**Visit note: robot arm for a supplier to machine builders**

The customer supplies small machine builders, who fit arms into loading, sorting and packing cells. They want a six-axis collaborative robot arm under their own name, about 200 a year. It is a middle-priced product: cost matters, but a joint that fails in someone else's machine costs them more.

What they need:

- Payload 5 kg, gripper included. Reach 963 mm, from the shoulder to the tool face.
- Every joint reaches at least 120 degrees a second. The base and the tool each turn at least 300 degrees.
- It returns to a taught point within 0.2 mm.
- Two people lift it into a machine, so 30 kg at most.
- The tool face is ISO 9409-1-50-4-M6. Grippers need 24 V and a few signals there.
- Their stands have a 240 mm square top with four M8 holes on a 168 mm circle. The cable plug may overhang.
- Their own cabinet holds the controller. It supplies 48 V for motion, 24 V for logic, two separate stop lines and a CAN bus. Allow 200 W on average.
- No cables or hoses outside the arm, since they snag on guards and people.

People work beside it, and the machine builder assesses each cell to ISO 10218. The arm must notice that it has touched someone. It must hold its load when power fails, and a trapped person must be freed without mains power. Anyone nearby should see at a glance whether it is live.

It works in dry indoor workshops, with dust and an occasional wipe-down. There is no wash-down and no explosive atmosphere.

Their fitters are mechanics, not robot specialists. They want to exchange a faulty joint as a unit that has been tested on the bench.

Processes and suppliers are ours to choose.

## Design

## What 5 kg at 963 mm asks of each joint

The worst case is the arm stretched level. The payload alone puts 5 × 9.81 × 0.963 = 47 N m on the shoulder. The links add about 76 N m, from estimated masses of 4.2 kg for the upper arm, 4.7 for the elbow, 3.2 for the forearm and 3.6 for wrist and flange. J2 therefore holds 123 N m.

Motor torque is (joint torque + output drag) / (ratio × 0.75) + rotor drag. For J2 at its gear's rating that is (137 + 4) / (120 × 0.75) + 0.28 = 1.85 N m. Efficiency and drag are estimates.

| Joint | Holds, N m | Gear rated / joint peak, N m | Motor needs at rated / has, N m | Brake at joint, N m |
|---|---|---|---|---|
| J1 base | swings only | 67 / 157 | 1.23 / 1.6 | 180 |
| J2 shoulder | 123 | 137 / 217 | 1.85 / 2.2 | 216 |
| J3 elbow | 54 | 67 / 157 | 1.23 / 1.6 | 180 |
| J4 roll, J5 pitch | 12 | 24 / 54 | 0.44 / 0.49 | 40 |
| J6 tool | tool's offset only | 24 / 54 | 0.44 / 0.49 | 40 |

## Where the axes lie

The upper arm measures 380 mm between axes, and elbow to pitch axis 105 + 295 = 400 mm. The flange lies 135 mm to the side of the pitch axis and 123 mm along the tool, so √(135² + 123²) = 183 mm away. The sum is 963 mm.

With J4 in mid-range, upper arm and forearm plate stand on opposite sides of the elbow, so the forearm can fold back to 22 degrees short of parallel.

| Choice | Taken | Rejected, and why |
|---|---|---|
| Wrist | tool axis offset by 135 mm | Tool axis through the pitch axis: the tool drive must start outside the pitch housing, so the face lies 46 + 82 + 53 = 181 mm out along the tool instead of 123. The load's lever is about the same, but the wrist needs 58 mm more height over the work |
| Gear | strain wave | Planetary: one arcminute of play is 0.28 mm at full reach, already over 0.2 |
| Drive sizes | three | Size 25 everywhere: 67 N m against the 123 at J2 |
| Wires | through hollow joints | Outside loops: forbidden, and they limit the turn |
| Upper arm | tray closed by a plate | Open tray: twists far too much, see below |

The offset has a price: the three wrist axes do not meet in one point, so the controller cannot use the simple solution for wrists whose axes do meet.

## A joint that can be tested on the bench

Each joint is a cartridge with frameless motor, gear, crossed roller bearing, brake, encoders and drive board. It slides into the mouth of its housing, or of the sleeve at J1, and is held by twelve M4 screws, or eight M3 at J4 to J6. A pin clocks it.

J2 has a size 32 gear, a 92 × 134 × 18 bearing and a longer motor. It shares end plate, brake and board with J1 and J3, which saves a set of spares.

The wave generator must run true in the rigid ring. The drive housing therefore centres both the ring and the motor housing, on H6/h6 seats. Five unevenly spaced screws let the motor fit one way only.

Two opposed heads read the output's encoder ring, which cancels its runout. A third reads the motor. At 19 bits, one count is 2π × 963 / 524,288 = 0.012 mm at the flange. Contact shows in motor current and in the difference between the encoders, without torque sensors.

## Arms that are loaded off to one side

The upper arm lies about 120 mm beside the load's plane. Elbow, forearm, wrist and payload weigh about 16.5 kg, so they twist it with 162 N × 0.12 m = 19 N m. When the wrist turns the payload out sideways, that alone adds 49 N × 0.183 m = 9 N m. The upper arm's tray has 3.5 mm walls and a 3 mm floor. Open, its torsion constant is about 2,600 mm⁴. A 2.5 mm plate on 22 screws makes it a box: 4A²/Σ(s/t) = 1.3 million mm⁴. Bending stress between the hubs is only about 3 MPa, so stiffness sets the section.

The forearm is a cored box for the same reason. It is L-shaped, because the pitch housing sits on the roll axis and the plate must pass beside it.

## Making two hundred a year

Five castings per arm justify wooden patterns, but not dies. Vacuum forming suits the covers for the same reason.

| Pieces | Material | Process | What it asks of the shape |
|---|---|---|---|
| Four joint housings, forearm | A356 | sand cast, milled | 4 to 4.5 mm housing walls, cores with wide openings |
| Upper arm | 6061-T6 | milled | 7 mm pocket corners |
| Upper arm plate, base lid | 5052-H32 | laser cut | flat |
| Base, sleeve, drive and motor housings, end plates, collar | 6061-T6 | turned, milled | round sections |
| Output flanges, tool flange | 7075-T6 | turned, drilled | short threads need the strong alloy |
| Rotor shafts, cable tubes | 42CrMo4 | turned, seal tracks hardened and ground | lead-in cones for the lips |
| Three covers | ABS | vacuum formed | draft and rounded edges |
| Light discs | PA12 | powder printed | hooks without tooling |
| Caps / light bars | acetal / acrylic | turned / milled | simple outlines |
| Seam rings, neck band | NBR | moulded | stretched on |
| Cable guides | stainless 304 | laser cut, bent | one bend |
| Heat bridges / cover bosses | 6061-T6 / ABS | milled / turned | simple outlines |
| Circuit boards | FR4 | etched, reflowed | flat |

Reducers, motors, bearings, brakes, encoders, seals, sockets, the base's light ring and fasteners are bought.

## Wires that twist instead of bending

The bores are 20 mm in J1 to J3 and 11 mm in J4 to J6. Loose fine-stranded wires lie along them, tied behind the drive board and held again on the next link. In J1 they twist 180 degrees over about 125 mm each way. The harness has plugs at every joint, so a cartridge comes out without cutting a wire. The 11 mm bores are too narrow for a plug, so at J4 to J6 the contacts must first be taken out of one plug housing. An M8 socket beside the tool carries 24 V, two inputs, two outputs and RS485. The two lights on the upper arm face one side only, so a light ring lies round the base as well. J1's board feeds it, back through J1's bore.

Either stop line takes the torque away and lets the brakes close. Whether this stop reaches the performance level that ISO 10218 asks is still to be worked out. To free a person, a keyed button beside the arm feeds both lines from a battery in the cabinet, one of them with reversed polarity, for as long as it is held. The brakes lift and the shorted motor windings slow the fall. The customer has to add that button and battery. The arm can still sink onto someone trapped beneath it, so the button sits within reach of the arm and not on the cabinet, and letting go closes the brakes. Its user must then hold the arm up with the other hand, which takes 123 / 0.963 = 128 N at the tool face at full stretch, less what the gears' drag holds. Lifting it off someone takes that drag on top. Whether one hand is enough must be tested; if not, each brake needs a release of its own.

## Building it and opening it again

1. Build each cartridge. The wave generator is the last part of the gear to go in, so that the mesh can be seen first.
2. Load the cartridges into sleeve and housings.
3. Bolt base, shoulder, upper arm, elbow, forearm and wrist together, J1 in a lip seal and the other joints over rubber seam rings. The light ring is glued to the base first, the forearm's inner cover goes on before the wrist, and the tool collar and flange come last.
4. Thread and plug the harness as each joint closes.
5. Fit the other covers, lights and caps, then calibrate.

For service, the caps pull out of 120 and 76 mm ports. The light discs unclip and uncover the screws of the upper arm cover.

## Check against the brief

| Target | Verdict |
|---|---|
| 5 kg at 963 mm | Reach met. Load to be tested: by calculation every joint holds it within its gear's rating, but with its centre 0.2 m beyond the tool face the lever grows by √(135² + 323²) − 183 = 167 mm and J2 carries 123 + 49 × 0.167 = 131 of 137 N m, and the masses are estimates |
| 120 degrees a second | Rated at 150 for J1 to J3 and 180 for J4 to J6. To be tested at full load: lifting at full stretch, J2's motor gives 1.69 N m × 251 rad/s = 424 W, more than the 48 V × 6 A = 288 W that the supply gives for long. For the second that such a lift lasts, the arm's connection data therefore ask the cabinet for 15 A, or 720 W, which the customer has yet to confirm. On 6 A alone J2 would lift at only 120 × 288 / 424 = 82 degrees a second, less the motor's losses |
| 300 degrees at base and tool | Met: 360 and 540 |
| 0.2 mm | To be tested |
| 30 kg | To be weighed: the pieces add up to 25.7 kg, which leaves 4.3 kg for wires, the boards' components and grease |
| Tool face, power and signals | Met: four M6 on a 50 mm circle, a 63 mm boss, two inputs and two outputs, for grippers that draw up to 0.6 A at 24 V |
| Stand, 240 mm and 168 mm circle | Met: the foot is 200 mm across, with four 9 mm holes on that circle |
| 48 V, 200 W average | Voltage met, power to be tested. 24 V, both stop lines and CAN are wired to all six drive boards, but one stop line must feed the brakes with 1.5 A: to be settled with the customer |
| No outside cables | Met on the arm; the gripper's own lead starts at the collar |
| Holding without power | Met by calculation, with the load's centre 0.2 m out: 216 N m against 131 at J2, 180 against 62 at J3, 40 against 20 at J4 and J5 |
| Freeing a person | To be tested, and open until the customer agrees to the button and battery |
| Sensing contact | Missed until its monitoring is safety-rated, and then to be tested |
| Seen to be live | Met: the ring round the base shows on every side, where the two lights on the upper arm alone would face one |
| Dust and wiping | Seals at every joint, foam under the covers; to be tested |
| Joint exchanged as a unit | Met, though at J4 to J6 one plug must be taken apart |
| Middle price | Not costed: parts and hours must be priced before release |

Weak spots that stay open:

- J2 has only 14 N m in hand at full stretch, or 6 with the load's centre 0.2 m out, and the motors of J4 to J6 come close to their rating when their gears carry the full rated torque. Before release the links must be weighed, and made lighter if J2 passes 137 N m, and the small motors' heat measured.
- The gears are rated at 2,000 rpm, while top speed takes them to 2,500 or 3,000. Their life depends on the duty, and has to be worked out from the customer's cycles, which we must ask for.
- Ranges end in software. Fixed stops would cost the full turn, so the controller must also keep the links off each other. A hand could be caught between them even within these limits, so before release the controller needs safety-rated monitoring of both limits and of contact, which must stop the arm. That need is missed so far. It has to be worked out whether the encoder heads and the motor current can be read in two separate channels, at what force these stop the arm, and how far it then runs on.
- The forearm casting has thick corners at its heel, which need risers and chills.
- A seam lip that runs dry and sticks adds drag, so the rings need grease.

The model doesn't have the safety-rated monitoring yet.

design.py (build123d, millimetres) builds the pieces and their assembly, and ends with product, the parts list, where each made piece names the folder of its shop programs. Its other words: bodies: what moves as one, the first standing still; joins: how the copies of a body hold; joints: a tree, each at 0 in the pose drawn; couples: gears, screws, belts and cables; order: each copy with the way it comes from, and how far; show: about six seconds of the product at work; stands: false if it is held, hung or bolted down; mounted: what a wall, door or bench holds; yearly: how many are made in a year; spec: the ratings, loads, sizes and flows of such a product; drives: what moves each axis; tools: tool points with their payload; harnesses: wires and cables with their ends, holds and runs, cut to length; tolerances: datums, sizes and fits that matter, by piece. Part 1 of 3:

FILE: design.py
"""Six-axis collaborative arm: 5 kg payload, 963 mm reach, six hollow strain wave drives in three sizes."""

from functools import cache
from math import asin, atan2, cos, degrees, radians, sin, sqrt, tan
from types import SimpleNamespace as Sizes

from build123d import *


# ---------------------------------------------------------------- skeleton and pose
SHOULDER_HEIGHT, UPPER_ARM, ROLL_SEAM, FOREARM, WRIST_OFFSET, TOOL_FACE = 210, 380, 105, 295, 135, 123
POSE = {"J1": -28.5, "J2": 58, "J3": 16.5, "J4": 0, "J5": 41.5, "J6": 0}
PAYLOAD_KG = 5

# ---------------------------------------------------------------- fits and threads
SLIP, EASY, BOND, SNUG, RUBBER_GRIP, CAST_PLAY, LEAD_IN, EDGE = 0.04, 0.1, 0.04, 0.01, 0.3, 1, 0.5, 0.3
REGISTER = 0.01  # H6/h6: each seat that centres a part of a reducer, or a bearing that carries one
PITCH = {2: 0.4, 2.5: 0.45, 3: 0.5, 4: 0.7, 5: 0.8, 6: 1}
CLEAR = {2: 2.4, 2.5: 2.9, 3: 3.4, 4: 4.5, 5: 5.5, 8: 9}
HEAD = {2: 3.8, 2.5: 4.5, 3: 5.5, 4: 7, 5: 8.5}
KEY = {2: 1.5, 2.5: 2, 3: 2.5, 4: 3, 5: 4}
SUNK_HEAD = 2.24  # ISO 10642, in diameters

# ---------------------------------------------------------------- drive cartridges
SEAL_WIDTH, SHAFT_HEAD, PILOT_LIP, HUB_DEPTH, LINK_PILOT, PLATE_RIM, TUBE_HEAD = 4, 3.4, 1.5, 2, 3, 3, 1.5
CUP_PILOT, CAM_PILOT, RING_THREAD, RING_PITCH = 2, 2.5, 3.5, 0.5
BRAKE_HUB, BOARD, STUD, PILLAR_FLATS = 6, 1.6, 8, 5
PILLAR_THREAD = STUD - PLATE_RIM + 1.2
DOWEL, DOWEL_SEAT, DOWEL_LENGTH, DOWEL_OUT, CASE_DOWEL_OUT = 3, 2.98, 8, 3, 4
HEAD_SIZE, HEAD_HEIGHT, HEAD_GAP = 5, 3, 0.5
HEAD_ANGLES = ((0, 180), (135,))  # the mean of two opposed heads on the output's ring is free of its runout and of the bearing's tilt; one head reads the motor's
MOTOR_FLANGE = Sizes(thick=4, angles=(22.5, 90, 157.5, 202.5, 337.5))  # uneven, so that the motor fits one way only
SEAL_CONE, SEAL_RAMP = 4, (1.4, 1.2)  # lead-ins for the lips: the length of the tube's 7 to 14 degree cone, and the rotor shaft's 30 degrees across and along
GUIDE = Sizes(thick=1.5, bend=1.5, width=8, tab=15, tie=10, waist=5, notch=4, off_axis=2.8)
BRIDGE = Sizes(width=50, foot=4.2, well=6.5, start=17, clear=1, gap=0.7, pad=0.8, pad_width=33, pad_length=19, pins=(5, 13), screw=(3, 12), screw_angle=30)


class Drive(Sizes):
    """One size of cartridge. z = 0 is the face that it is bolted on, +z points to its output, +x to its bus plugs.
    Bearings are (bore, outside, width), bolt circles (diameter, count, first angle), screws (thread, length)."""

    def __init__(self, **sizes):
        super().__init__(**{"barrel": sizes["body"], "shares": None, **sizes})
        self.race_top = self.flange + self.roller[2] - 0.5
        self.inner_top = self.flange + self.roller[2]
        self.face = self.inner_top + self.output_thick
        self.cup_top = self.inner_top - HUB_DEPTH
        self.spline_top = self.cup_top - self.cup_length
        self.spline_back = self.spline_top - self.spline_width
        self.cam_top = self.spline_back + self.cam_width
        self.seal_back = self.spline_back - SEAL_WIDTH
        self.wall = self.seal_back - 1 - self.bearing[2]
        self.stack_top = self.wall - 1 - self.end_turns
        self.stack_back = self.stack_top - self.stack
        self.stator_back = self.stack_back - self.end_turns
        self.back = self.stator_back - 1 - PILOT_LIP
        self.plate_back = self.back - PLATE_RIM
        self.rear_top = self.plate_back + 1 + self.bearing[2]
        self.brake_back = self.plate_back - self.brake_width
        self.shaft_back = self.brake_back - 1.5
        self.track = self.brake_back - 3.5
        self.board_under = self.track - HEAD_GAP - HEAD_HEIGHT
        self.board_top = self.board_under - BOARD
        self.gear_back = self.spline_back - self.floor
        self.motor_thread = self.motor_screw[1] - MOTOR_FLANGE.thick + 0.8
        self.waist = (self.stator + 5, self.back + PILLAR_THREAD + 3, self.gear_back - MOTOR_FLANGE.thick)
        self.heads = [(radius, angle) for radius, angles in zip(self.tracks, HEAD_ANGLES) for angle in angles]
        self.pillars = (2 * self.lead_radius, 4, 45)
        self.keepers = (self.mount[0], 2, 0)
        self.keeper_thread = min(self.flange, 3 * self.keeper_screw[0])
        self.case_dowel = (self.mount[0], 1, 90)


LARGE = Drive(
    name="Large", body=94, flange=5, mount=(102, 12, 15), mount_screw=(4, 35), keeper_screw=(3, 25),
    roller=(68, 110, 21), race=86, roller_size=5, lip=92, output_seal=94,
    output=88, output_thick=8, ring=(77, 12, 0), ring_screw=(4, 10), link=(77, 12, 15), link_screw=(5, 16), web=8.5, dowel=28.5,
    cup=63, cup_length=24, boss=48, boss_thick=5, cup_bolts=(38, 12, 15), cup_screw=(5, 14),
    spline=85, spline_width=10, spline_bolts=(75, 12, 15), spline_screw=(4, 16),
    cam_width=9, cam_bolts=(38.5, 4, 45), cam_screw=(3, 12), tube=25, cam_bore=32, seal=(45, 52), bearing=(30, 42, 7),
    floor=9.5, nose=66, motor_flange=93.5, motor_circle=87, motor_screw=(3, 10),
    stator=76, air_gap=48, stack=19, end_turns=4, lug=10, lead_radius=42,
    brake=76, brake_width=13, brake_bolts=(68, 3, 0), brake_screw=(3, 16), shank=23, tube_bore=20, tube_mouth=22, tube_press=0.06,
    tracks=(16.5, 23), board=92, board_flat=34.5, post=6, guide_screw=(3, 5),
    plugs={"bore": (23, 8), "link": (23, -8), "motor": (0, -26), "brake": (0, 30), "light": (9, 19), "sensor": (-20.5, -33.5)})
# The shoulder's cartridge has a size 32 reducer, its bearing and a longer motor in front of the large one's end plate, brake and board.
HEAVY = Drive(**vars(LARGE) | dict(
    name="Heavy", shares=LARGE, body=118, flange=16, mount=(126, 12, 15), mount_screw=(4, 45),
    roller=(92, 134, 18), race=110, lip=116, output_seal=118, output=112, ring=(101, 16, 0), link=(101, 16, 11.25), dowel=40,
    cup=82, cup_length=28, boss=58, cup_bolts=(46, 12, 15), spline=110, spline_width=14, spline_bolts=(100, 16, 11.25), spline_screw=(4, 20),
    cam_width=13, cam_screw=(3, 16), nose=84, motor_flange=108, motor_circle=100, stack=26))
SIZED = ("drive housing", "motor housing", "output flange", "cable tube", "rotor shaft", "stator", "rotor", "roller bearing outer", "roller bearing inner", "output seal",
         "mount screw", "spline screw", "cam screw", "ring screw")
SMALL = Drive(
    name="Small", body=68, flange=4, mount=(74, 8, 22.5), mount_screw=(3, 30), keeper_screw=(2.5, 20),
    roller=(47, 80, 17), race=61, roller_size=4, lip=66, output_seal=68,
    output=63, output_thick=6.5, ring=(54, 8, 0), ring_screw=(3, 8), link=(54, 8, 22.5), link_screw=(4, 10), web=4, dowel=19.5,
    cup=44, cup_length=20, boss=33, boss_thick=4, cup_bolts=(25, 8, 22.5), cup_screw=(4, 10),
    spline=60, spline_width=6.5, spline_bolts=(54, 8, 22.5), spline_screw=(3, 12),
    cam_width=7, cam_bolts=(25.5, 4, 45), cam_screw=(2, 10), tube=15, cam_bore=21, seal=(30, 37), bearing=(20, 27, 4),
    floor=7, nose=47, motor_flange=67.5, motor_circle=62, motor_screw=(2.5, 8),
    stator=50, air_gap=32, stack=14, end_turns=3.5, lug=8, lead_radius=29,
    brake=48, brake_width=11, brake_bolts=(42, 3, 0), brake_screw=(2.5, 12), shank=14, tube_bore=11, tube_mouth=11.5, tube_press=0.05,
    tracks=(12, 18), board=66, board_flat=31, post=3, guide_screw=(3, 12),  # low posts keep the cable guide of J4 clear of J3's brake and board
    plugs={"bore": (19, 8), "link": (19, -6), "motor": (0, -17.5), "brake": (0, 19)})

# ---------------------------------------------------------------- base and sleeve
BASE = Sizes(foot=200, rim=14, rim_round=4, neck=140, flare_top=60, height=103, bolts=(168, 4, 22.5), recess=15, seat=12)
BASE_ROOM = Sizes(bore=131, seal=134, cellar=140, ceiling=32, way=30, earth=(36, -42), earth_screw=(4, 10), saddle=(22, 0))
BASE_RELIEF = Sizes(size=135, low=45, high=97)  # inside the neck, which carries only the seal
BASE_PINS = Sizes(circle=(176, 2, 67.5), size=8, depth=8, slot=10)
BASE_POCKETS = Sizes(circle=174, width=12, arc=20, depth=13, pitch=45)  # under the foot, between its bolts and pins
LID = Sizes(size=156, thick=2, bolts=(148, 4, 45))
BASE_LIGHT = Sizes(seat=142, size=150, low=40, high=50, way=4, angle=30)  # an LED strip closed to a ring, which shows on every side
INLET = Sizes(face=80, height=18, pocket=30, corner=4.5, hole=20, flange=25, pitch=19.8, depth=11)  # M23 square flange socket
SLEEVE = Sizes(size=126, ring=27, spigot=108, spigot_length=4, bore=102, bolts=(118, 12, 0), screw=(4, 35), dowel=(118, 1, 15))
J1_MOUNT = BASE_ROOM.ceiling + LARGE.web + LARGE.face
J1_CLOCK = -360 / LARGE.mount[1]  # one bolt round, which keeps its motor plug clear of the cable guide of J2

# ---------------------------------------------------------------- cast housings: a drive leg along +x, a second leg along +y, the cap on the diagonal
SHOULDER = Sizes(size=140, wall=4.5, legs=(91, 87, 40), flanges=(10, 10, 6), throat=14, flare=9, port=120, cap=136, drive=HEAVY, bore=SLEEVE.spigot)
ELBOW = Sizes(size=140, wall=4, legs=(91, 103, 40), flanges=(10, 6, 6), throat=14, flare=9, port=120, cap=136, drive=LARGE, bore=SMALL.body)
NECK = Sizes(band=9, band_size=88, skirt=84, spigot=76, spigot_length=11, socket=11.2, screws=10, sink=0.2, dowel=(69, 1, 0))
WRIST = Sizes(size=92, wall=4, legs=(70, (WRIST_OFFSET - NECK.band) / 2, 23), flanges=(8, 7, 4.5), throat=14, flare=3, port=76, cap=88, drive=SMALL, bore=62)
CORE_THROAT, CORE_FLARE, CORE_ROUND, ROLL_SPIGOT = 11, 0.8, 2.5, 116
RIM_EDGE = 0.5  # the chamfer round each milled mouth
CAP = Sizes(thick=2.5, plug=6, play=0.35, skirt=3.5, notch=(8, 4, 1.2), cord=1.5, gland=(2, 1.2), ring_depth=2.5)
LIP = Sizes(thick=0.85, press=0.4, stretch=1.6)
FOAM = 1.5  # sealing tape under the covers' rims, squeezed to the width of their seams

# ---------------------------------------------------------------- upper arm: x along it, z outward from its inner face
ARM = Sizes(width=143, depth=47, offset=96, ring=138)
ARM_ROOM = Sizes(wall=3.5, floor=3, corner=7, boss=9, recess=135, deck=7, hub=6, well=90, spot=10, land=8, posts=(100, 4, 45), saddles=(64, 190, 316))
# A plate closes the milled tray to a box, and centres the cover
ARM_PLATE = Sizes(thick=2.5, inset=4, end=22, opening=118, bolts=127, angles=(18, 39, 60), along=(80, 135, 190, 245, 300), screw=(4, 10))
COVER = Sizes(post=18, sheet=4, wall=3.2, tape=3, draft=3, round=6, opening=84, screw_hole=4)
COVER.depth = COVER.post + COVER.wall
DISC = Sizes(size=120, height=16, wall=2.5, face=4, round=2, angle=-68, play=0.6, hook=(14, 2, 0.9), peg=(7, 49))
BAR = Sizes(length=91, width=14, middle=11.5, proud=1.5, flange=(72, 17), pocket=(70, 8, 5.5))
STRIP = Sizes(length=80, width=32, top=6, holes=((-8, 12.5), (31, -12.5)), plug=(-4, -12.5), strings=3, leds=6, pitch=3.6)

# ---------------------------------------------------------------- forearm: z along the roll axis from its seam, y along the pitch axis
FORE = Sizes(foot=136, tip=124, sole=2, heel=70, draft=1, ring=132, pitch_ring=86)
# Each layer of the L is (plate's y, foot's z, radius of the bend).
INNER_SKIN, INNER_SEAM, OUTER_SEAM, OUTER_SKIN = (80, 45, 16), (92, 32, 26), (107, 20, 20), (134, FORE.sole, 22)
SHELL = Sizes(wall=2.5, inner_draft=0.75, outer_draft=1.2, inner_inset=1, inner_round=8, outer_round=6, boss=7, pilot=2.3)
# Under the covers the casting is a cored box, and its foot has a raised deck
BOX = Sizes(inset=7, wall=4, nose=-34, start=66, end=250, back=(OUTER_SKIN[0] - SHELL.wall, 9, 26), deck=(INNER_SEAM[0], 39.5, 30), window=(30, 125, 140))
FORE_ROOM = Sizes(recess=118, clear=88, way=20, spot=66, well=8, channel=10, port=(20, 42), exit=(18, 118),
                  outer_screws=(42, (60, 150, 235)), inner_screws=(35, (85, 205, 330)), saddles=(95, 185), foot_saddle=47, foot_spots=(30, 26))
SADDLE = Sizes(length=8, width=7, height=4, ear=2, hole=7.5, cable=6.2)

# ---------------------------------------------------------------- tool end: z along J6 from the neck's centre line
COLLAR = Sizes(start=76, end=110, ring=89, clear=84, room=68, way=20, posts=(32, 3, 60), spacer=1, socket_at=104.5, socket_face=45, socket_depth=9)
TOOL = Sizes(size=88, chamfer=2, bolts=(77, 6, 0), dowel=(77, 1, 30), mouth=0.8, hollow=(62, 2.5))
ISO_9409 = Sizes(boss=63, boss_height=6.5, recess=31.5, depth=6.2, bolts=(50, 4, 45), thread=6, thread_depth=8, dowel=6)  # ISO 9409-1-50-4-M6
TOOL_BOARD = Sizes(size=64, hole=14, notch=(14, 26), bus=(0, -24), port=(-15, 17))
BUSH = Sizes(bore=2.3, length=6, top=SMALL.face - 1.5)
COLLAR_SEAT = WRIST.legs[0] + SMALL.face
COLLAR_DECK = COLLAR_SEAT + SMALL.web

UP, DOWN = (Align.CENTER, Align.CENTER, Align.MIN), (Align.CENTER, Align.CENTER, Align.MAX)
FLIP = Rot(180, 0, 0)
MOUTHS = (Plane((0, 0, 0), (0, 1, 0), (1, 0, 0)), Plane((0, 0, 0), (1, 0, 0), (0, 1, 0)), Plane((0, 0, 0), (1, -1, 0), (-1, -1, 0)))


# ================================================================ features
def polar(diameter, count, first=0):
    """The centres of a bolt circle."""
    return [(diameter / 2 * cos(a), diameter / 2 * sin(a)) for a in (radians(first + 360 * k / count) for k in range(count))]


def outline(corners):
    """Points (radius, z) of a turned section whose corners are (diameter, z) or (diameter, z, chamfer)."""
    spots, points = [Vector(c[0] / 2, c[1]) for c in corners], []
    for k, corner in enumerate(corners):
        ways = [(spots[n % len(spots)] - spots[k]).normalized() * corner[2] for n in (k - 1, k + 1)] if len(corner) > 2 else [Vector()]
        points += [((spots[k] + way).X, (spots[k] + way).Y) for way in ways]
    return points


def section(corners):
    with BuildSketch(Plane.XZ) as half:
        Polygon(*outline(corners), align=None)
    return half.sketch


def ring(bore, outside, low, high, *chamfer):
    return [(bore, high, *chamfer), (outside, high, *chamfer), (outside, low, *chamfer), (bore, low, *chamfer)]


def turn(corners, on=Plane.XY, mode=Mode.ADD):
    revolve(on * section(corners), Axis(on.origin, on.z_dir), mode=mode)


def level(z):
    return Plane.XY.offset(z)


def drill(on, spots, size, depth):
    """Holes from a plane; a negative depth goes along its normal."""
    with Locations(on), Locations(*spots):
        Cylinder(size / 2, abs(depth), align=DOWN if depth > 0 else UP, mode=Mode.SUBTRACT)


def tap(on, spots, size, depth):
    """Blind threads, drilled two pitches deeper."""
    drill(on, spots, size, depth)
    drill(on, spots, size - PITCH[size], depth + 2 * PITCH[size] * (1 if depth > 0 else -1))


def countersink(on, spots, size, depth, sink=0):
    with Locations(on), Locations(*spots):
        CounterSinkHole(CLEAR[size] / 2, SUNK_HEAD * size / 2 + sink, depth, 90)


def bore(size, mouth, depth, lead=LEAD_IN):
    """The section of a bore with its lead-in; a negative depth goes up."""
    way = 1 if depth > 0 else -1
    return [(0, mouth), (size + 2 * lead, mouth), (size, mouth - way * lead), (size, mouth - depth), (0, mouth - depth)]


def break_edges(on, spots, size):
    """Chamfers the mouths of holes"""
    with Locations(on), Locations(*spots):
        Cone(size / 2, size / 2 + EDGE, EDGE, align=DOWN, mode=Mode.SUBTRACT)


def link_seat(u, clear, mouth, seat):
    """The section of the room in a link that takes a drive's nose and centres on its output flange."""
    step = seat - LINK_PILOT
    return [(0, mouth), (clear, mouth), (clear, step), (u.output, step, LEAD_IN), (u.output, seat), (0, seat)]


# ================================================================ drive cartridge, made pieces
def drive_housing_section(u):
    """The gear's end. The wave generator comes in through the bore in its floor, which then centres the motor."""
    body, lip = u.body - EASY, u.flange + PILOT_LIP
    return [(u.race + 2, lip), (u.lip - REGISTER, lip, EDGE), (u.lip - REGISTER, u.flange), (u.roller[1], u.flange, EDGE), (u.roller[1], 0, EDGE),
            (body, 0), (body, -10), (u.body - 0.5, -11), (u.body - 0.5, u.gear_back, LEAD_IN), (u.nose, u.gear_back, LEAD_IN), (u.nose, u.spline_back),
            (u.spline + REGISTER, u.spline_back), (u.spline + REGISTER, u.flange - 1, LEAD_IN), (u.race + 2, u.flange - 1)]


def motor_housing_section(u):
    """Its nose holds the input seal and the front bearing."""
    nose, seat, stator = u.nose - REGISTER, u.bearing[1] + BOND / 2, u.stator + BOND
    step = [(u.motor_flange, u.waist[2], EDGE), (u.barrel - 0.5, u.waist[2])] if u.motor_flange > u.barrel else []
    return [(u.seal[1], u.spline_back, EDGE), (nose, u.spline_back, LEAD_IN), (nose, u.gear_back), (u.motor_flange, u.gear_back), *step, (u.barrel - 0.5, u.back, LEAD_IN),
            (stator, u.back, LEAD_IN), (stator, u.stack_top), (u.stator - 2, u.stack_top), (u.stator - 2, u.wall, LEAD_IN),
            (seat, u.wall, EDGE), (seat, u.seal_back - 1), (seat - 2.5, u.seal_back - 1), (seat - 2.5, u.seal_back), (u.seal[1], u.seal_back)]


def motor_screws(u):
    return [polar(u.motor_circle, 1, angle)[0] for angle in MOTOR_FLANGE.angles]


def screw_ways(u):
    """Notches in the motor's rear rim and end plate, through which its screws and their key pass."""
    with BuildSketch() as ways:
        for x, y in motor_screws(u):
            SlotCenterPoint((1.1 * x, 1.1 * y), (x, y), HEAD[u.motor_screw[0]] + 0.3)
    return ways.sketch


def bridge_screws(u):
    """Where the heat bridge is screwed through the end plate; the small drives need none."""
    return [] if u is SMALL else [polar(u.pillars[0], 1, side * BRIDGE.screw_angle - 90)[0] for side in (1, -1)]


def make_drive_housing(u):
    with BuildPart() as housing:
        turn(drive_housing_section(u))
        drill(level(u.flange), polar(*u.mount), CLEAR[u.mount_screw[0]], u.flange)
        drill(level(u.flange), polar(*u.case_dowel), DOWEL_SEAT, u.flange)
        tap(level(u.flange), polar(*u.keepers), u.keeper_screw[0], u.keeper_thread)
        drill(level(u.spline_back), polar(*u.spline_bolts), u.spline_screw[0], u.floor)
        tap(level(u.gear_back), motor_screws(u), u.motor_screw[0], -u.motor_thread)
    return housing.part


def make_motor_housing(u):
    with BuildPart() as housing:
        turn(motor_housing_section(u))
        turn(ring(u.waist[0], u.barrel, *u.waist[1:]), mode=Mode.SUBTRACT)
        drill(level(u.gear_back), motor_screws(u), CLEAR[u.motor_screw[0]], MOTOR_FLANGE.thick)
        extrude(level(u.back) * screw_ways(u), u.waist[1] - u.back, mode=Mode.SUBTRACT)
        tap(level(u.back), polar(*u.pillars) + bridge_screws(u), 3, -PILLAR_THREAD)
        with Locations((0, -u.barrel / 2, u.stack_back)):  # the notch clocks the stator by its lead-out
            Box(u.lug, u.barrel / 2, u.stack_back - u.back, align=DOWN, mode=Mode.SUBTRACT)
    return housing.part


def end_plate_section(u):
    """Its spigot centres the rear bearing in the stator's bore."""
    seat, spigot, pilot, floor = u.bearing[1] + BOND / 2, u.stator + BOND - REGISTER, u.back + PILOT_LIP, u.plate_back + 0.8
    return [(seat, u.rear_top, EDGE), (u.air_gap - 1, u.rear_top), (u.air_gap - 1, pilot), (spigot, pilot, EDGE), (spigot, u.back),
            (u.body - 1, u.back, EDGE), (u.body - 1, u.plate_back, EDGE), (seat - 2.5, u.plate_back), (seat - 2.5, floor), (seat, floor)]


def make_end_plate(u):
    with BuildPart() as plate:
        turn(end_plate_section(u))
        drill(level(u.plate_back), polar(*u.pillars) + bridge_screws(u), CLEAR[3], -PLATE_RIM)
        drill(level(u.plate_back), polar(*u.brake_bolts), u.brake_screw[0], -PLATE_RIM - PILOT_LIP)
        with BuildSketch(level(u.plate_back)):  # way for the motor leads
            SlotCenterPoint((0, -u.body / 2 - u.lug), (0, -u.lead_radius - 1), u.lug)
        extrude(amount=PLATE_RIM + PILOT_LIP, mode=Mode.SUBTRACT)
        extrude(level(u.plate_back) * screw_ways(u), PLATE_RIM, mode=Mode.SUBTRACT)
    return plate.part


def output_flange_section(u):
    """Its hub centres in the roller bearing, and the recess in the hub centres the flexspline by its boss."""
    tube, hub, boss, under = u.tube + 1.5, u.roller[0] - REGISTER, u.boss + REGISTER, u.cup_top - CUP_PILOT
    return [(tube + 2.2, u.face), (u.output - EASY, u.face, LEAD_IN), (u.output - EASY, u.inner_top, EDGE), (hub, u.inner_top), (hub, under, LEAD_IN),
            (boss, under, EDGE), (boss, u.cup_top), (tube, u.cup_top, EDGE), (tube, u.face - TUBE_HEAD, LEAD_IN), (tube + 2.2, u.face - TUBE_HEAD)]


def make_output_flange(u):
    top, size = level(u.face), u.ring_screw[0]
    with BuildPart() as flange:
        turn(output_flange_section(u))
        drill(top, polar(*u.ring), CLEAR[size], u.output_thick)
        drill(top, polar(*u.ring), HEAD[size] + 0.5, size + 0.2)
        drill(top, polar(*u.link), u.link_screw[0], u.output_thick)
        drill(top, polar(*u.cup_bolts), u.cup_screw[0], u.output_thick + HUB_DEPTH)
        drill(top, [(u.dowel, 0)], DOWEL_SEAT, DOWEL_LENGTH - DOWEL_OUT)
    return flange.part


def rotor_shaft_section(u, stock=0):
    """The seal's track is hardened; it, the journal (k5) and the cam's pilot are plunge ground, and stock is what the lathe leaves on their diameters.
    The tail is threaded for the encoder ring. The bore narrows there to a dam, in front of which the spin holds any grease that has passed the tube's seal."""
    seat, inside, dam, head, hub = u.bearing[0], u.tube + 1, u.shank + 1, u.spline_back - SHAFT_HEAD, u.plate_back - BRAKE_HUB
    journal, track, pilot, nose = seat + SNUG + stock, u.seal[0] + stock, u.cam_bore - REGISTER + stock, u.spline_back + CAM_PILOT
    across, along = SEAL_RAMP
    return [(inside, nose, EDGE), (pilot, nose, EDGE + stock / 2), (pilot, u.spline_back), (track, u.spline_back, EDGE + stock / 2),
            (track, head + along * (1 + stock / across)), (u.seal[0] - across, head),
            (seat + 2, head), (seat + 2, u.seal_back - 1), (journal, u.seal_back - 1), (journal, u.plate_back + 1 + 1.5 * stock), (seat - 0.4, u.plate_back + 0.4),
            (seat - 0.4, hub), (seat - 2, hub), (seat - 2, u.shaft_back, EDGE), (dam, u.shaft_back, EDGE), (dam, u.shaft_back + RING_THREAD, LEAD_IN), (inside, u.shaft_back + RING_THREAD)]


def brake_flats(u):
    return u.bearing[0] - 1.6


def make_rotor_shaft(u):
    with BuildPart() as shaft:
        turn(rotor_shaft_section(u))
        drill(level(u.spline_back), polar(*u.cam_bolts), u.cam_screw[0], SHAFT_HEAD)
        with Locations(level(u.plate_back)), GridLocations(0, brake_flats(u) + 4, 1, 2):
            Box(u.bearing[0], 4, BRAKE_HUB, align=DOWN, mode=Mode.SUBTRACT)
    return shaft.part


def cable_tube_section(u, stock=0):
    """The seal in the wave generator runs on its hardened, plunge ground middle; tail and shank pass clear of the lip, and a cone opens it.
    The tail is threaded for the encoder ring. stock is what the lathe leaves on the diameters of track and press seat."""
    seat, track, tail, head, ring_seat = u.tube + 1.5 + u.tube_press + stock, u.tube + stock, u.shank - 1, u.face - TUBE_HEAD, u.track + 1.5
    cone = u.spline_back - SEAL_CONE
    return [(u.tube_mouth, u.face, 1.2), (u.tube + 3.5, u.face, EDGE), (u.tube + 3.5, head), (seat, head), (seat, u.cup_top),
            (track, u.cup_top - 5), (track, u.spline_back), (u.shank, cone),
            (u.shank, ring_seat), (tail, ring_seat), (tail, u.board_top, EDGE), (u.tube_bore, u.board_top, EDGE), (u.tube_bore, cone), (u.tube_mouth, u.spline_back)]


def make_cable_tube(u):
    with BuildPart() as tube:
        turn(cable_tube_section(u))
    return tube.part


GUIDE_ROOT = -GUIDE.off_axis - GUIDE.thick - GUIDE.bend


def guide_fork(u):
    """The flat part of the cable guide: a fork from two posts to the root of the tab."""
    post, half = u.lead_radius / sqrt(2), GUIDE.width / 2
    side = [(GUIDE_ROOT, half), (GUIDE_ROOT - 2, half), (-post + half, post - half), (-post + half, post + half), (-post - half, post + half), (-post - half, post - 1.5 * half)]
    with BuildSketch() as fork:
        Polygon(*side, (GUIDE_ROOT - 9, 0), *[(x, -y) for x, y in side[::-1]], align=None)
        fillet([v for v in fork.vertices() if v.X < GUIDE_ROOT - 1], 2)
        with Locations((-post, post), (-post, -post)):
            Circle(CLEAR[3] / 2, mode=Mode.SUBTRACT)
    return fork.sketch


def guide_tab():
    """The tab that the bundle is tied to, x up from the fork's underside."""
    foot = GUIDE.thick + GUIDE.bend
    with BuildSketch() as tab:
        with Locations(((GUIDE.tab + foot) / 2, 0)):
            Rectangle(GUIDE.tab - foot, GUIDE.width)
        fillet(tab.vertices().group_by(Axis.X)[-1], 1.5)
        with Locations((GUIDE.tie, 0)), GridLocations(0, GUIDE.waist + GUIDE.notch, 1, 2):
            RectangleRounded(GUIDE.notch, GUIDE.notch, 0.8, mode=Mode.SUBTRACT)
    return tab.sketch


def make_cable_guide(u):
    with BuildPart() as guide:
        extrude(guide_fork(u), GUIDE.thick)
        revolve(guide.faces().sort_by(Axis.X)[-1], Axis((GUIDE_ROOT, 0, GUIDE.thick + GUIDE.bend), (0, -1, 0)), 90)
        extrude(Plane((-GUIDE.off_axis, 0, 0), (0, 0, 1), (-1, 0, 0)) * guide_tab(), GUIDE.thick)
    return guide.part


def make_drive_board(u):
    with BuildPart() as board:
        with BuildSketch():
            Circle(u.board / 2)
            Circle(u.tube / 2 + 1.2, mode=Mode.SUBTRACT)
            with Locations((-u.board_flat, 0)):
                Rectangle(u.board, u.board, align=(Align.MAX, Align.CENTER), mode=Mode.SUBTRACT)
            for side in (1, -1):  # notches for the motor and brake leads
                SlotCenterPoint((0, side * (u.board / 2 + u.lug)), (0, side * (u.lead_radius + 1)), u.lug, mode=Mode.SUBTRACT)
        extrude(amount=BOARD)
        drill(level(BOARD), polar(*u.pillars), 3.2, BOARD)
    return board.part


def bridge_outline(u):
    """A piece of the end plate's outline, with its way for the motor leads."""
    with BuildSketch() as plan:
        Circle((u.barrel - 1) / 2)
        with Locations((0, -BRIDGE.start)):
            Rectangle(BRIDGE.width, u.barrel, align=(Align.CENTER, Align.MAX), mode=Mode.INTERSECT)
        SlotCenterPoint((0, -u.barrel / 2 - u.lug), (0, 1 - u.lead_radius), u.lug, mode=Mode.SUBTRACT)
    return plan.sketch


def pin_slot(u):
    """Room for the pins of the motor's socket."""
    with BuildSketch() as slot, Locations(u.plugs["motor"]):
        SlotOverall(*BRIDGE.pins[::-1], rotation=90)
    return slot.sketch


def bridge_reliefs(u):
    """(diameter, floor) of the room for the brake, and of that for the encoder rings."""
    return [(u.brake + 2 * BRIDGE.clear, brake_screw_seat(u) - u.brake_screw[0] - BRIDGE.gap), (2 * u.tracks[1] + 5 + 2 * BRIDGE.clear, u.track - BRIDGE.gap)]


def make_heat_bridge(u):
    """It leads the heat of the power stage from the board's underside to the end plate."""
    top = u.board_under + BRIDGE.pad
    with BuildPart() as bridge:
        extrude(level(top) * bridge_outline(u), u.plate_back - top)
        for size, floor in bridge_reliefs(u):
            drill(level(u.plate_back), [(0, 0)], size, u.plate_back - floor)
        extrude(level(top) * pin_slot(u), u.plate_back - top, mode=Mode.SUBTRACT)
        drill(level(u.plate_back), bridge_screws(u), CLEAR[3], BRIDGE.foot)
        drill(level(top), bridge_screws(u), BRIDGE.well, top + BRIDGE.foot - u.plate_back)
    return bridge.part


# ================================================================ drive cartridge, bought pieces
def raceway(u, play):
    """The inner tip's diameter, the middle's height and half the diagonal of the crossed rollers' square section."""
    half, middle = u.roller_size / sqrt(2) + play, u.flange + 0.4 * u.roller[2]
    return u.race + 1 - 2 * half, middle, half


def make_roller_outer(u):
    tip, middle, half = raceway(u, 0)
    inside, seal = u.race + 1, u.race_top - SEAL_WIDTH
    with BuildPart() as outer:
        turn([(u.output_seal, u.race_top), (u.roller[1], u.race_top, LEAD_IN), (u.roller[1], u.flange), (u.lip, u.flange, LEAD_IN), (u.lip, u.flange + 2), (inside, u.flange + 2),
              (inside, middle - half), (tip, middle), (inside, middle + half), (inside, seal), (u.output_seal, seal)])
        drill(level(u.race_top), polar(*u.mount), CLEAR[u.mount_screw[0]], u.roller[2])
        drill(level(u.race_top), polar(*u.keepers), CLEAR[u.keeper_screw[0]], u.roller[2])
    return outer.part


def make_roller_inner(u):
    tip, middle, half = raceway(u, 0.03)
    with BuildPart() as inner:
        turn([(u.roller[0], u.inner_top, LEAD_IN), (u.race, u.inner_top, LEAD_IN), (u.race, middle + half - 0.5), (tip, middle), (u.race, middle - half + 0.5),
              (u.race, u.flange + 1), (u.roller[0], u.flange + 1)])
        drill(level(u.inner_top), polar(*u.ring), u.ring_screw[0], 2 * u.ring_screw[0])
    return inner.part


def make_circular_spline(u):
    with BuildPart() as spline:
        turn([(u.cup + 0.1, u.spline_top, EDGE), (u.spline, u.spline_top), (u.spline, u.spline_back, LEAD_IN), (u.cup + 0.1, u.spline_back)])
        drill(level(u.spline_top), polar(*u.spline_bolts), CLEAR[u.spline_screw[0]], u.spline_width)
    return spline.part


def make_flexspline(u):
    hole, rim, boss, web = u.tube + 2, u.spline_back + 0.8, u.cup_top - u.boss_thick, u.cup_top - CUP_PILOT - 1
    with BuildPart() as cup:
        turn([(hole, u.cup_top, LEAD_IN), (u.boss, u.cup_top, LEAD_IN), (u.boss, web), (u.cup - 1, web, 0.5), (u.cup - 1, u.spline_top + 1), (u.cup, u.spline_top),
              (u.cup, rim), (u.cup - 2, rim), (u.cup - 2, web - 0.6), (u.boss, web - 0.6), (u.boss, boss), (hole, boss)])
        drill(level(u.cup_top), polar(*u.cup_bolts), CLEAR[u.cup_screw[0]], u.boss_thick)
    return cup.part


def make_wave_generator(u):
    outside, cam = u.cup - 2.1, u.seal[0] + 0.2
    with BuildPart() as generator:  # cam and flexible bearing, round
        turn([(u.cam_bore, u.cam_top, EDGE), (cam + 3, u.cam_top), (cam + 3, u.cam_top - 1), (outside - 3, u.cam_top - 1), (outside - 3, u.cam_top), (outside, u.cam_top, LEAD_IN),
              (outside, u.spline_back + 0.8), (cam - 1, u.spline_back + 0.8), (cam - 1, u.spline_back), (u.cam_bore, u.spline_back, LEAD_IN)])
        drill(level(u.cam_top), polar(*u.cam_bolts), CLEAR[u.cam_screw[0]], u.cam_width)
    return generator.part


def make_stator(u):
    with BuildPart() as stator:
        turn(ring(u.air_gap, u.stator, u.stack_back, u.stack_top, LEAD_IN))
        turn(ring(u.air_gap + 1.5, u.stator - 3.5, u.stator_back, u.stack_top + u.end_turns, 1))
        with Locations((0, -u.lead_radius + 3, u.stator_back)):  # potted lead-out
            Box(u.lug - 0.4, 11, u.end_turns - 0.5, align=UP)
    return stator.part


def make_rotor(u):
    with BuildPart() as rotor:  # its hub spaces the two bearings
        turn(ring(u.bearing[0] + BOND, u.bearing[0] + 2.2, u.rear_top, u.wall))
        turn(ring(u.bearing[0] + 1, u.air_gap - 1, u.stack_back, u.stack_top))
    return rotor.part


def brake_screw_seat(u):
    return u.plate_back + 4.2 - u.brake_screw[1]


def make_brake(u):
    hole, room = u.bearing[0] + 4, u.brake_bolts[0] - 6
    with BuildPart() as brake:
        turn(ring(hole, u.brake, u.brake_back, u.plate_back, EDGE))
        turn(ring(hole, room, u.plate_back - 4.1, u.plate_back - 1.9), mode=Mode.SUBTRACT)
        with Locations((0, u.lead_radius - 3, u.brake_back + 1)):  # potted lead-out
            Box(6, 10, 4, align=UP)
        drill(level(u.plate_back), polar(*u.brake_bolts), CLEAR[u.brake_screw[0]], u.brake_width)
        drill(level(brake_screw_seat(u)), polar(*u.brake_bolts), HEAD[u.brake_screw[0]] + 0.4, u.brake_width)
    return brake.part


def make_brake_disc(u):
    with BuildPart() as disc:
        turn(ring(0, u.bearing[0] + 3, u.plate_back - BRAKE_HUB + 0.2, u.plate_back))
        turn(ring(0, u.brake_bolts[0] - 7, u.plate_back - 4, u.plate_back - 2))
        with BuildSketch(level(u.plate_back)):
            Circle((u.bearing[0] - 0.4 + SLIP) / 2)
            Rectangle(u.brake, brake_flats(u) + SLIP, mode=Mode.INTERSECT)
        extrude(amount=-BRAKE_HUB, mode=Mode.SUBTRACT)
    return disc.part


def ring_threads(u):
    """(diameter, from, to) of the fine threads on the cable tube and the rotor shaft. An encoder ring is screwed up to its shoulder with a pin spanner, and centres beside the thread."""
    return {"output": (u.shank - 1, u.board_top, u.board_top + RING_THREAD), "motor": (u.bearing[0] - 2, u.shaft_back, u.shaft_back + RING_THREAD)}


def make_motor_encoder_ring(u):
    (size, _, end), hub, track, web = ring_threads(u)["motor"], u.plate_back - BRAKE_HUB, 2 * u.tracks[1], u.brake_back - 0.5
    with BuildPart() as magnet:
        turn([(size + SLIP, hub, LEAD_IN), (size + 4, hub), (size + 4, web), (track + 5, web), (track + 5, u.track), (track - 5, u.track), (track - 5, u.shaft_back),
              (size, u.shaft_back), (size, end - RING_PITCH), (size + SLIP, end - RING_PITCH)])
        drill(level(web), polar(track - 9, 2), 2, web - u.shaft_back)
    return magnet.part


def make_output_encoder_ring(u):
    (size, start, end), track = ring_threads(u)["output"], 2 * u.tracks[0]
    with BuildPart() as magnet:
        turn([(size + SLIP, u.track + 1.5, 0.2), (track + 5, u.track + 1.5), (track + 5, u.track), (size + 2, u.track), (size + 2, start),
              (size, start), (size, end - RING_PITCH), (size + SLIP, end - RING_PITCH)])
        drill(level(u.track), polar(size + 4, 2), 1.5, -1.5)
    return magnet.part


def make_gap_pad(u):
    with BuildPart() as pad:  # as squeezed
        with BuildSketch(level(u.board_under)):
            with Locations((0, -BRIDGE.start)):
                Rectangle(BRIDGE.pad_width, BRIDGE.pad_length, align=(Align.CENTER, Align.MAX))
            add(pin_slot(u), mode=Mode.SUBTRACT)
        extrude(amount=BRIDGE.pad)
    return pad.part


def make_encoder_head():
    with BuildPart() as head:
        Box(HEAD_SIZE, HEAD_SIZE, HEAD_HEIGHT, align=UP)
    return head.part


def make_bearing_ring(sizes, outer):
    hole, outside, width = sizes
    split_at = hole + (outside - hole) / 3 + (0.04 if outer else 0)
    groove = [(split_at, 0), (split_at, 0.3 * width), (split_at + 1, width / 2), (split_at, 0.7 * width), (split_at, width)]
    with BuildPart() as race:
        turn(groove + [(outside if outer else hole, z, EDGE) for z in (width, 0)])
    return race.part


def make_lip_seal(shaft, outside):
    rim, lip = outside + RUBBER_GRIP, shaft - RUBBER_GRIP
    with BuildPart() as seal:
        turn([(rim, 0, EDGE), (rim, SEAL_WIDTH - 0.1), (outside - 2, SEAL_WIDTH - 0.1), (outside - 2, 1), (shaft + 2.6, 1), (shaft + 1.4, 3), (lip, 3), (lip, 2.2), (shaft + 1.4, 0)])
    return seal.part


# ================================================================ standard parts
@cache
def make_cap_screw(size, length):
    with BuildPart() as screw:
        turn([(0, size), (HEAD[size], size, size / 10), (HEAD[size], 0), (size, 0), (size, -length, 0.12 * size), (0, -length)])
        with BuildSketch(level(size)):
            RegularPolygon(KEY[size] / 2, 6, major_radius=False)
        extrude(amount=-0.55 * size, mode=Mode.SUBTRACT)
    return screw.part


def make_sunk_screw(size, length):
    with BuildPart() as screw:
        turn([(0, 0), (SUNK_HEAD * size, 0), (size, (1 - SUNK_HEAD) * size / 2), (size, -length, size / 10), (0, -length)])
        with BuildSketch():
            RegularPolygon((KEY[size] - 0.5) / 2, 6, major_radius=False)
        extrude(amount=-0.44 * size, mode=Mode.SUBTRACT)
    return screw.part


def make_button_screw(size, length):
    head, high = 1.9 * size, 0.55 * size
    with BuildPart() as screw:
        with BuildSketch(Plane.XZ):
            with BuildLine():
                rim, top = (head / 2, 0.2 * high), (0.45 * size, high)
                Polyline(top, (0, high), (0, -length), (size / 2, -length), (size / 2, 0), (head / 2, 0), rim)
                RadiusArc(top, rim, size)
            make_face()
        revolve()
        with BuildSketch(level(high)):
            RegularPolygon((KEY[size] - 0.5) / 2, 6, major_radius=False)
        extrude(amount=-0.35 * size, mode=Mode.SUBTRACT)
    return screw.part


def make_tapping_screw(size, length):
    with BuildPart() as screw:
        turn([(0, 0.83 * size), (1.9 * size, 0.83 * size, 0.3 * size), (1.9 * size, 0), (size, 0), (size, 0.8 * size - length), (0.2 * size, -length), (0, -length)])
        with Locations(level(0.83 * size)), Locations(Rot(0, 0, 0), Rot(0, 0, 90)):
            Box(size, size / 5, 0.44 * size, align=DOWN, mode=Mode.SUBTRACT)
    return screw.part


def make_pillar(length, stud):
    with BuildPart() as pillar:
        with BuildSketch():
            RegularPolygon(PILLAR_FLATS / 2, 6, major_radius=False)
        extrude(amount=length)
        Cylinder(1.5, stud, align=DOWN)
        drill(level(length), [(0, 0)], 3, min(6.5, length - 1.5))
    return pillar.part


def make_dowel():
    with BuildPart() as dowel:
        turn([(0, DOWEL_LENGTH), (DOWEL, DOWEL_LENGTH, EDGE), (DOWEL, 0, EDGE), (0, 0)])
    return dowel.part


def make_spacer(hole, length):
    with BuildPart() as spacer:
        turn(ring(hole, 6, 0, length))
    return spacer.part


def make_cable_bush():
    with BuildPart() as bush:
        turn(ring(BUSH.bore, SMALL.tube_mouth + RUBBER_GRIP, -BUSH.length, 0, LEAD_IN))
    return bush.part


def make_o_ring(h):
    with BuildPart() as o_ring:
        Torus((h.port - CAP.gland[1]) / 2, CAP.cord / 2)
    return o_ring.part


def make_tie_saddle():
    """The bundle lies along x on the bridge, the screw stands beside it."""
    with BuildPart() as saddle:
        Box(SADDLE.length, SADDLE.width, SADDLE.height, align=UP)
        with BuildSketch():
            SlotCenterPoint((0, SADDLE.hole / 2 + 0.5), (0, SADDLE.hole), SADDLE.length - 1)
        extrude(amount=SADDLE.ear)
        with Locations((0, 0, 1.2)):
            Box(3.4, SADDLE.width + 2, 1.6, align=UP, mode=Mode.SUBTRACT)
        drill(level(SADDLE.ear), [(0, SADDLE.hole)], CLEAR[3], SADDLE.ear)
    return saddle.part


INLET_BOLTS, INLET_PINS, PORT_PINS = polar(INLET.pitch * sqrt(2), 4, 45), [*polar(12, 8), (0, 0)], [*polar(4, 7), (0, 0)]


def make_base_socket():
    with BuildPart() as socket:
        with BuildSketch():
            RectangleRounded(INLET.flange, INLET.flange, 2.5)
        extrude(amount=2.5)
        turn([(0, 8), (19, 8), (19, 20), (23, 20, LEAD_IN), (23, 10), (21, 9), (21, 0), (INLET.hole - 0.2, 0), (INLET.hole - 0.2, -INLET.depth, LEAD_IN), (0, -INLET.depth)])
        with Locations(level(8)), Locations(*INLET_PINS):
            Cylinder(0.75, 8, align=UP)
        drill(level(2.5), INLET_BOLTS, 2.7, 2.5)
    return socket.part


def make_tool_socket():
    with BuildPart() as socket:
        turn([(0, 2), (7, 2), (7, 6), (9, 6, EDGE), (9, 2.5), (10, 2.5), (10, 0), (8, 0), (8, 1 - COLLAR.socket_depth), (0, 1 - COLLAR.socket_depth)])
        drill(level(2), PORT_PINS, 0.7, 3)
    return socket.part


# ================================================================ base
INLET_FACE = Plane((INLET.face, 0, INLET.height), (0, 1, 0), (1, 0, 0))


def base_skin():
    with BuildSketch(Plane.XZ) as skin:
        with BuildLine():
            neck, rim = (BASE.neck / 2, BASE.flare_top), (BASE.foot / 2, BASE.rim)
            Polyline(neck, (neck[0], BASE.height), (0, BASE.height), (0, 0), (rim[0], 0), rim)
            TangentArc(neck, rim, tangent=(0, -1))
        make_face()
        fillet(skin.vertices().group_by(Axis.X)[-1].sort_by(Axis.Y)[-1], BASE.rim_round)
        chamfer([v for v in skin.vertices() if v.X > 0 and v.Y in (0, BASE.height)], 1)
    return skin.sketch


def base_room():
    """The hollow from the top down: the seal's seat, the well for J1, its seat, the cable way and the cellar."""
    seat = BASE_ROOM.ceiling + LARGE.web
    return [*bore(BASE_ROOM.seal, BASE.height, SEAL_WIDTH - 0.1)[:-1], (BASE_ROOM.bore, BASE.height - SEAL_WIDTH + 0.1), (BASE_ROOM.bore, seat + LINK_PILOT), (LARGE.output, seat + LINK_PILOT, LEAD_IN),
            (LARGE.output, seat), (BASE_ROOM.way, seat, LEAD_IN), (BASE_ROOM.way, BASE_ROOM.ceiling, 2), (BASE_ROOM.cellar, BASE_ROOM.ceiling),
            (BASE_ROOM.cellar, LID.thick + 0.5), (LID.size + 0.5, LID.thick + 0.5), (LID.size + 0.5, 0), (0, 0)]


BASE_TAPS = {4: BASE_ROOM.earth, 3: (BASE_ROOM.saddle[0], -SADDLE.hole)}
# Where the light's wires leave it, for a slanted hole down to the cellar
LIGHT_LEAD = Plane(Rot(0, 0, BASE_LIGHT.angle) * Pos(BASE_LIGHT.seat / 2, 0, BASE_LIGHT.low + 3) * Rot(0, 45, 0))


def base_pockets():
    """There is none under the socket."""
    with BuildSketch() as pockets:
        for angle in range(BASE_POCKETS.pitch, 360, BASE_POCKETS.pitch):
            with BuildLine(mode=Mode.PRIVATE):
                middle = CenterArc((0, 0), BASE_POCKETS.circle / 2, angle - BASE_POCKETS.arc / 2, BASE_POCKETS.arc)
            SlotArc(middle, BASE_POCKETS.width)
    return pockets.sketch


def make_base():
    hole, slot = polar(*BASE_PINS.circle)
    with BuildPart() as base:
        revolve(base_skin())
        turn(base_room(), mode=Mode.SUBTRACT)
        turn(ring(0, BASE_RELIEF.size, BASE_RELIEF.low, BASE_RELIEF.high), mode=Mode.SUBTRACT)
        turn(ring(BASE_LIGHT.seat, BASE.foot, BASE_LIGHT.low, BASE.flare_top), mode=Mode.SUBTRACT)
        drill(LIGHT_LEAD.offset(5), [(0, 0)], BASE_LIGHT.way, 25)
        drill(level(BASE.seat), polar(*BASE.bolts), CLEAR[8], BASE.seat)
        drill(level(BASE.seat), polar(*BASE.bolts), BASE.recess, -BASE.flare_top)
        ceiling = level(BASE_ROOM.ceiling)
        drill(ceiling, polar(*LARGE.link), CLEAR[LARGE.link_screw[0]], -LARGE.web)
        drill(ceiling, [(LARGE.dowel, 0)], DOWEL + 0.1, -LARGE.web)
        drill(ceiling, [BASE_TAPS[4]], 4, -LARGE.web - LINK_PILOT)
        drill(ceiling, [BASE_TAPS[3]], 3, -LARGE.web)
        tap(level(LID.thick + 0.5), polar(*LID.bolts), 3, -7)
        drill(Plane.XY, [hole], BASE_PINS.size, -BASE_PINS.depth)
        with BuildSketch(), Locations(slot):
            SlotOverall(BASE_PINS.slot, BASE_PINS.size, rotation=BASE_PINS.circle[2])
        extrude(amount=BASE_PINS.depth, mode=Mode.SUBTRACT)
        extrude(base_pockets(), BASE_POCKETS.depth, (0, 0, 1), mode=Mode.SUBTRACT)
        with BuildSketch(INLET_FACE):
            RectangleRounded(INLET.pocket, INLET.pocket, INLET.corner)
        extrude(amount=BASE.foot / 2 - INLET.face, mode=Mode.SUBTRACT)
        drill(INLET_FACE, [(0, 0)], INLET.hole, 12)
        drill(INLET_FACE, INLET_BOLTS, 2.5, 12)
    return base.part


def make_base_lid():
    with BuildPart() as lid:
        Cylinder(LID.size / 2, LID.thick, align=UP)
        countersink(level(LID.thick), polar(*LID.bolts), 3, LID.thick)
    return lid.part


def make_base_light():
    with BuildPart() as light:
        turn(ring(BASE_LIGHT.seat + BOND, BASE_LIGHT.size, BASE_LIGHT.low, BASE_LIGHT.high))
    return light.part


SLEEVE_TOP = SHOULDER_HEIGHT - SHOULDER.legs[1] - J1_MOUNT


def sleeve_section():
    top, under, spigot = SLEEVE_TOP + SLEEVE.spigot_length, SLEEVE_TOP - SLEEVE.ring, SLEEVE.spigot - EASY
    return [(SLEEVE.bore, top, EDGE), (spigot, top, LEAD_IN), (spigot, SLEEVE_TOP), (SLEEVE.size, SLEEVE_TOP, EDGE), (SLEEVE.size, under, 1),
            (LARGE.roller[1], under), (LARGE.roller[1], 0, EDGE), (LARGE.body, 0, LEAD_IN), (LARGE.body, 15), (SLEEVE.bore, 19)]


def make_shoulder_sleeve():
    with BuildPart() as sleeve:
        turn(sleeve_section())
        drill(level(SLEEVE_TOP), polar(*SLEEVE.bolts), CLEAR[4], SLEEVE.ring)
        drill(level(SLEEVE_TOP), polar(*SLEEVE.dowel), DOWEL_SEAT, DOWEL_LENGTH - DOWEL_OUT)
        tap(Plane.XY, polar(*LARGE.mount), LARGE.mount_screw[0], -11)
        drill(Plane.XY, dowel_spot(J1.case, LARGE.case_dowel, AT_SLEEVE), DOWEL + 0.1, -CASE_DOWEL_OUT - 1)
    return sleeve.part

# ================================================================ cast housings
@cache
def blended_elbow(radius, lengths, throat, flare):
    """Three round legs of one radius that flow into each other. Each pair shares a skin: half a tube, a blend, half a tube."""
    top = radians(88)
    weight = (1 + 2 * cos(top)) / 3
    bulge, rise = (cos(top) + 2) / (3 * weight), sin(top) / (3 * weight)
    half_tube = [(cos(top), -sin(top), 1), (bulge, -rise, weight), (bulge, rise, weight), (cos(top), sin(top), 1)]
    legs, skin = [(mouth.z_dir, length) for mouth, length in zip(MOUTHS, lengths)], []
    for (a, end_a), (b, end_b), blend, spread in zip(legs, legs[1:] + legs[:1], (throat, flare, flare), (0.2, 0.9, 0.9)):
        half, rows = radians(a.get_angle(b)) / 2, []
        for across, up, _ in half_tube:
            run = radius * across / tan(half)
            mitre = (a + b).normalized() * (radius * across / sin(half)) + Vector(0, 0, radius * up)
            reach = blend + spread * (radius / tan(half) - run)
            rows.append([mitre + a * (end_a - run), mitre + a * reach, mitre, mitre + b * reach, mitre + b * (end_b - run)])
        for first, weights in ((0, (1, 1)), (1, (1, sin(half), 1)), (3, (1, 1))):
            skin.append(Face.make_bezier_surface([row[first:first + len(weights)] for row in rows], [[w * point[2] for w in weights] for point in half_tube]))
    rims = [edge for face in skin for edge in face.edges()]
    for way, far in legs + [(Vector(0, 0, side), radius * sin(top)) for side in (1, -1)]:
        edges = [e for e in rims if all(abs((e @ t).dot(way) - far) < 1e-4 for t in (0, 0.5, 1))]
        if len(edges) == 2:
            lands = [Edge.make_line(p, q) for p, q in zip(*(e.vertices().sort_by(Axis.Z) for e in edges))]
            edges, rims = edges + lands, rims + lands
        skin.append(Face(Wire.combine(edges)[0]))
    return Solid(Shell(skin))


def housing_skin(h):
    with BuildPart() as skin:
        add(blended_elbow(h.size / 2, h.legs, h.throat, h.flare))
        chamfer([edge for mouth in MOUTHS for edge in skin.faces().filter_by(mouth).edges()], RIM_EDGE)
    return skin.part


def housing_room(h):
    with BuildPart() as room:
        add(blended_elbow(h.size / 2 - h.wall, tuple(leg - flange for leg, flange in zip(h.legs, h.flanges)), CORE_THROAT, CORE_FLARE))
        fillet([edge for mouth in MOUTHS for edge in room.faces().filter_by(mouth).edges()], CORE_ROUND)
    return room.part


def dowel_spot(at, circle, seen_from):
    """Where a dowel that stands on a circle in one frame lies in another."""
    spot = (seen_from.inverse() * at * Pos(polar(*circle)[0])).position
    return [(round(spot.X, 6), round(spot.Y, 6))]


def drive_dowel(j, at):
    """The place in a casting's drive seat of the dowel that clocks the cartridge"""
    return dowel_spot(j.case, j.drive.case_dowel, at * MOUTHS[0].location)


def sleeve_dowel():
    return dowel_spot(AT_SLEEVE, SLEEVE.dowel, AT_SHOULDER * MOUTHS[1].location)


def neck_dowel(at):
    """It sets the right angle between J5 and J6"""
    return dowel_spot(PITCH_HUB, NECK.dowel, at * MOUTHS[1].location)


def housing(h, dowel, spigot=0, length=0):
    """The casting with its drive seat, cap port and second mouth, which may stand out as a spigot."""
    drive, second, port = MOUTHS
    with BuildPart() as casting:
        add(housing_skin(h))
        add(housing_room(h), mode=Mode.SUBTRACT)
        if spigot:
            turn([(0, h.legs[1]), (spigot, h.legs[1]), (spigot, h.legs[1] + length, EDGE), (0, h.legs[1] + length)], second)
        turn(bore(h.drive.body, h.legs[0], h.flanges[0] + 1), drive, Mode.SUBTRACT)
        turn(bore(h.bore, h.legs[1] + length, h.flanges[1] + length + 1), second, Mode.SUBTRACT)
        turn(bore(h.port, h.legs[2], h.flanges[2] + 1), port, Mode.SUBTRACT)
        drill(drive.offset(h.legs[0]), polar(*h.drive.mount), h.drive.mount_screw[0], h.flanges[0] + CORE_ROUND)
        drill(drive.offset(h.legs[0]), dowel, DOWEL + 0.1, CASE_DOWEL_OUT + 1)
    return casting.part


def make_shoulder_housing():
    foot = MOUTHS[1].offset(SHOULDER.legs[1])
    with BuildPart() as shoulder:
        add(housing(SHOULDER, drive_dowel(J2, AT_SHOULDER)))
        drill(foot, polar(*SLEEVE.bolts), SLEEVE.screw[0], SHOULDER.flanges[1])
        drill(foot, sleeve_dowel(), DOWEL + 0.1, DOWEL_OUT + 1)
    return shoulder.part


def roll_dowel():
    return dowel_spot(J4.case, SMALL.case_dowel, AT_ELBOW * MOUTHS[1].location)


def make_elbow_housing():
    rise, seat = ROLL_SEAM - ELBOW.legs[1], MOUTHS[1].offset(ROLL_SEAM)
    with BuildPart() as elbow:
        add(housing(ELBOW, drive_dowel(J3, AT_ELBOW), ROLL_SPIGOT, rise))
        drill(seat, polar(*SMALL.mount), SMALL.mount_screw[0], ELBOW.flanges[1] + rise)
        drill(seat, roll_dowel(), DOWEL + 0.1, CASE_DOWEL_OUT + 1)
    return elbow.part


def neck_screw_faces(diameter):
    """A plane for each radial screw of the neck, looking outward."""
    middle = MOUTHS[1].offset(WRIST_OFFSET / 2)
    return [Plane(middle.location * Rot(0, 0, 360 * k / NECK.screws) * Pos(diameter / 2, 0, 0) * Rot(0, 90, 0)) for k in range(NECK.screws)]


def make_pitch_housing():
    with BuildPart() as wrist:
        add(housing(WRIST, drive_dowel(J5, AT_PITCH), NECK.spigot - EASY, NECK.spigot_length))
        drill(MOUTHS[1].offset(WRIST.legs[1] + NECK.spigot_length), neck_dowel(AT_PITCH), DOWEL_SEAT, DOWEL_LENGTH - DOWEL_OUT)
        for face in neck_screw_faces(NECK.spigot):
            drill(face, [(0, 0)], 3, (NECK.spigot - WRIST.bore) / 2 + 1)
    return wrist.part


def skirt_screw_faces():
    """The same screws in the tool housing, which stands a quarter turn round on the neck."""
    return [Plane(Rot(0, 90, 0) * face.location) for face in neck_screw_faces(NECK.skirt)]


def make_tool_housing():
    rim = MOUTHS[1].offset(WRIST.legs[1] + NECK.band)
    with BuildPart() as hand:
        add(housing(WRIST, drive_dowel(J6, AT_HAND), NECK.skirt, NECK.band))
        turn(bore(NECK.spigot, 0, NECK.socket), rim, Mode.SUBTRACT)
        drill(rim, neck_dowel(AT_HAND), DOWEL + SLIP / 2, NECK.band + WRIST.flanges[1])
        for face in skirt_screw_faces():
            turn(bore(CLEAR[3], 0, (NECK.skirt - NECK.spigot) / 2 + 1, (SUNK_HEAD * 3 - CLEAR[3]) / 2 + NECK.sink), face, Mode.SUBTRACT)
    return hand.part


def cap_section(h):
    plug, inside = h.port - CAP.play, h.port - 2 * CAP.skirt
    return [(0, CAP.thick), (h.cap, CAP.thick, 1), (h.cap, 0, LEAD_IN), (plug, 0), (plug, -CAP.plug, 1), (inside, -CAP.plug, EDGE), (inside, -0.5), (0, -0.5)]


def gland(h):
    """The O-ring groove's floor diameter and its two sides."""
    wide, deep = CAP.gland
    return h.port - 2 * deep, -CAP.ring_depth - wide / 2, -CAP.ring_depth + wide / 2


def pry_notch(h):
    """A screwdriver goes under the rim here"""
    wide, long, _ = CAP.notch
    with BuildSketch() as notch, Locations((h.cap / 2, 0)):
        RectangleRounded(2 * long, wide, 2.1)
    return notch.sketch


def make_cap(h):
    floor, low, high = gland(h)
    with BuildPart() as cap:
        turn(cap_section(h))
        turn(ring(floor, h.port, low, high), mode=Mode.SUBTRACT)
        extrude(pry_notch(h), CAP.notch[2], mode=Mode.SUBTRACT)
    return cap.part


# A seam ring is stretched over one link, and its thin, slanted lip, greased like a V-ring's, wipes the face of the next: the Pitch ring's that of the forearm's inner cover.
# As fitted: (what it grips, outside, the gap that it fills, the height of its body
SEAMS = {"Shoulder": (HEAVY.roller[1], ARM.ring, ARM.offset - SHOULDER.legs[0], 2, 136.4, 140.4), "Elbow": (LARGE.roller[1], ARM.ring, ARM.offset - ELBOW.legs[0], 2.5, 128, 138),
         "Roll": (ROLL_SPIGOT, FORE.ring, ROLL_SEAM + FORE.sole - ELBOW.legs[1], 2, 123, 132),
         "Pitch": (SMALL.roller[1], FORE.pitch_ring, INNER_SKIN[0] - WRIST.legs[0], 7.5, FORE.pitch_ring, 92.5), "Tool": (SMALL.roller[1], COLLAR.ring, COLLAR.start - WRIST.legs[0], 3.5, 83.6, 90)}


def seam_ring_section(seam):
    """As moulded: each diameter is smaller by what the stretch adds to it."""
    seat, outside, gap, body, root, tip = SEAMS[seam]
    edge = gap + LIP.press
    slant = atan2(edge - LIP.thick - body, (tip - root) / 2)
    ledge = [(root, body)] if root < outside else []
    corners = [(seat, 0), (outside, 0), (outside, body), *ledge, (tip, edge - LIP.thick * cos(slant)), (tip - 2 * LIP.thick * sin(slant), edge),
               (root - 2 * LIP.thick / sin(slant), body), (seat, body)]
    return [(sqrt(size ** 2 - seat ** 2 + (seat - LIP.stretch) ** 2), z) for size, z in corners]


def make_seam_ring(seam):
    with BuildPart() as seam_ring:
        turn(seam_ring_section(seam))
    return seam_ring.part


def make_neck_band():
    with BuildPart() as band:
        turn(ring(NECK.skirt - 2 * RUBBER_GRIP, NECK.band_size, 0, NECK.band))
    return band.part


# ================================================================ upper arm
ARM_ENDS = [(0, 0), (UPPER_ARM, 0)]
# Each hub: its place, its drive, the seat of the output flange, and the diameter that stays round the pilot.
ARM_HUBS = [(x, u, SHOULDER.legs[0] + u.face - ARM.offset, max(u.output, ARM_ROOM.posts[0]) + ARM_ROOM.hub) for (x, _), u in zip(ARM_ENDS, (HEAVY, LARGE))]
ARM_BOSSES = [(x, side * ARM_PLATE.bolts / 2) for side in (1, -1) for x in ARM_PLATE.along]
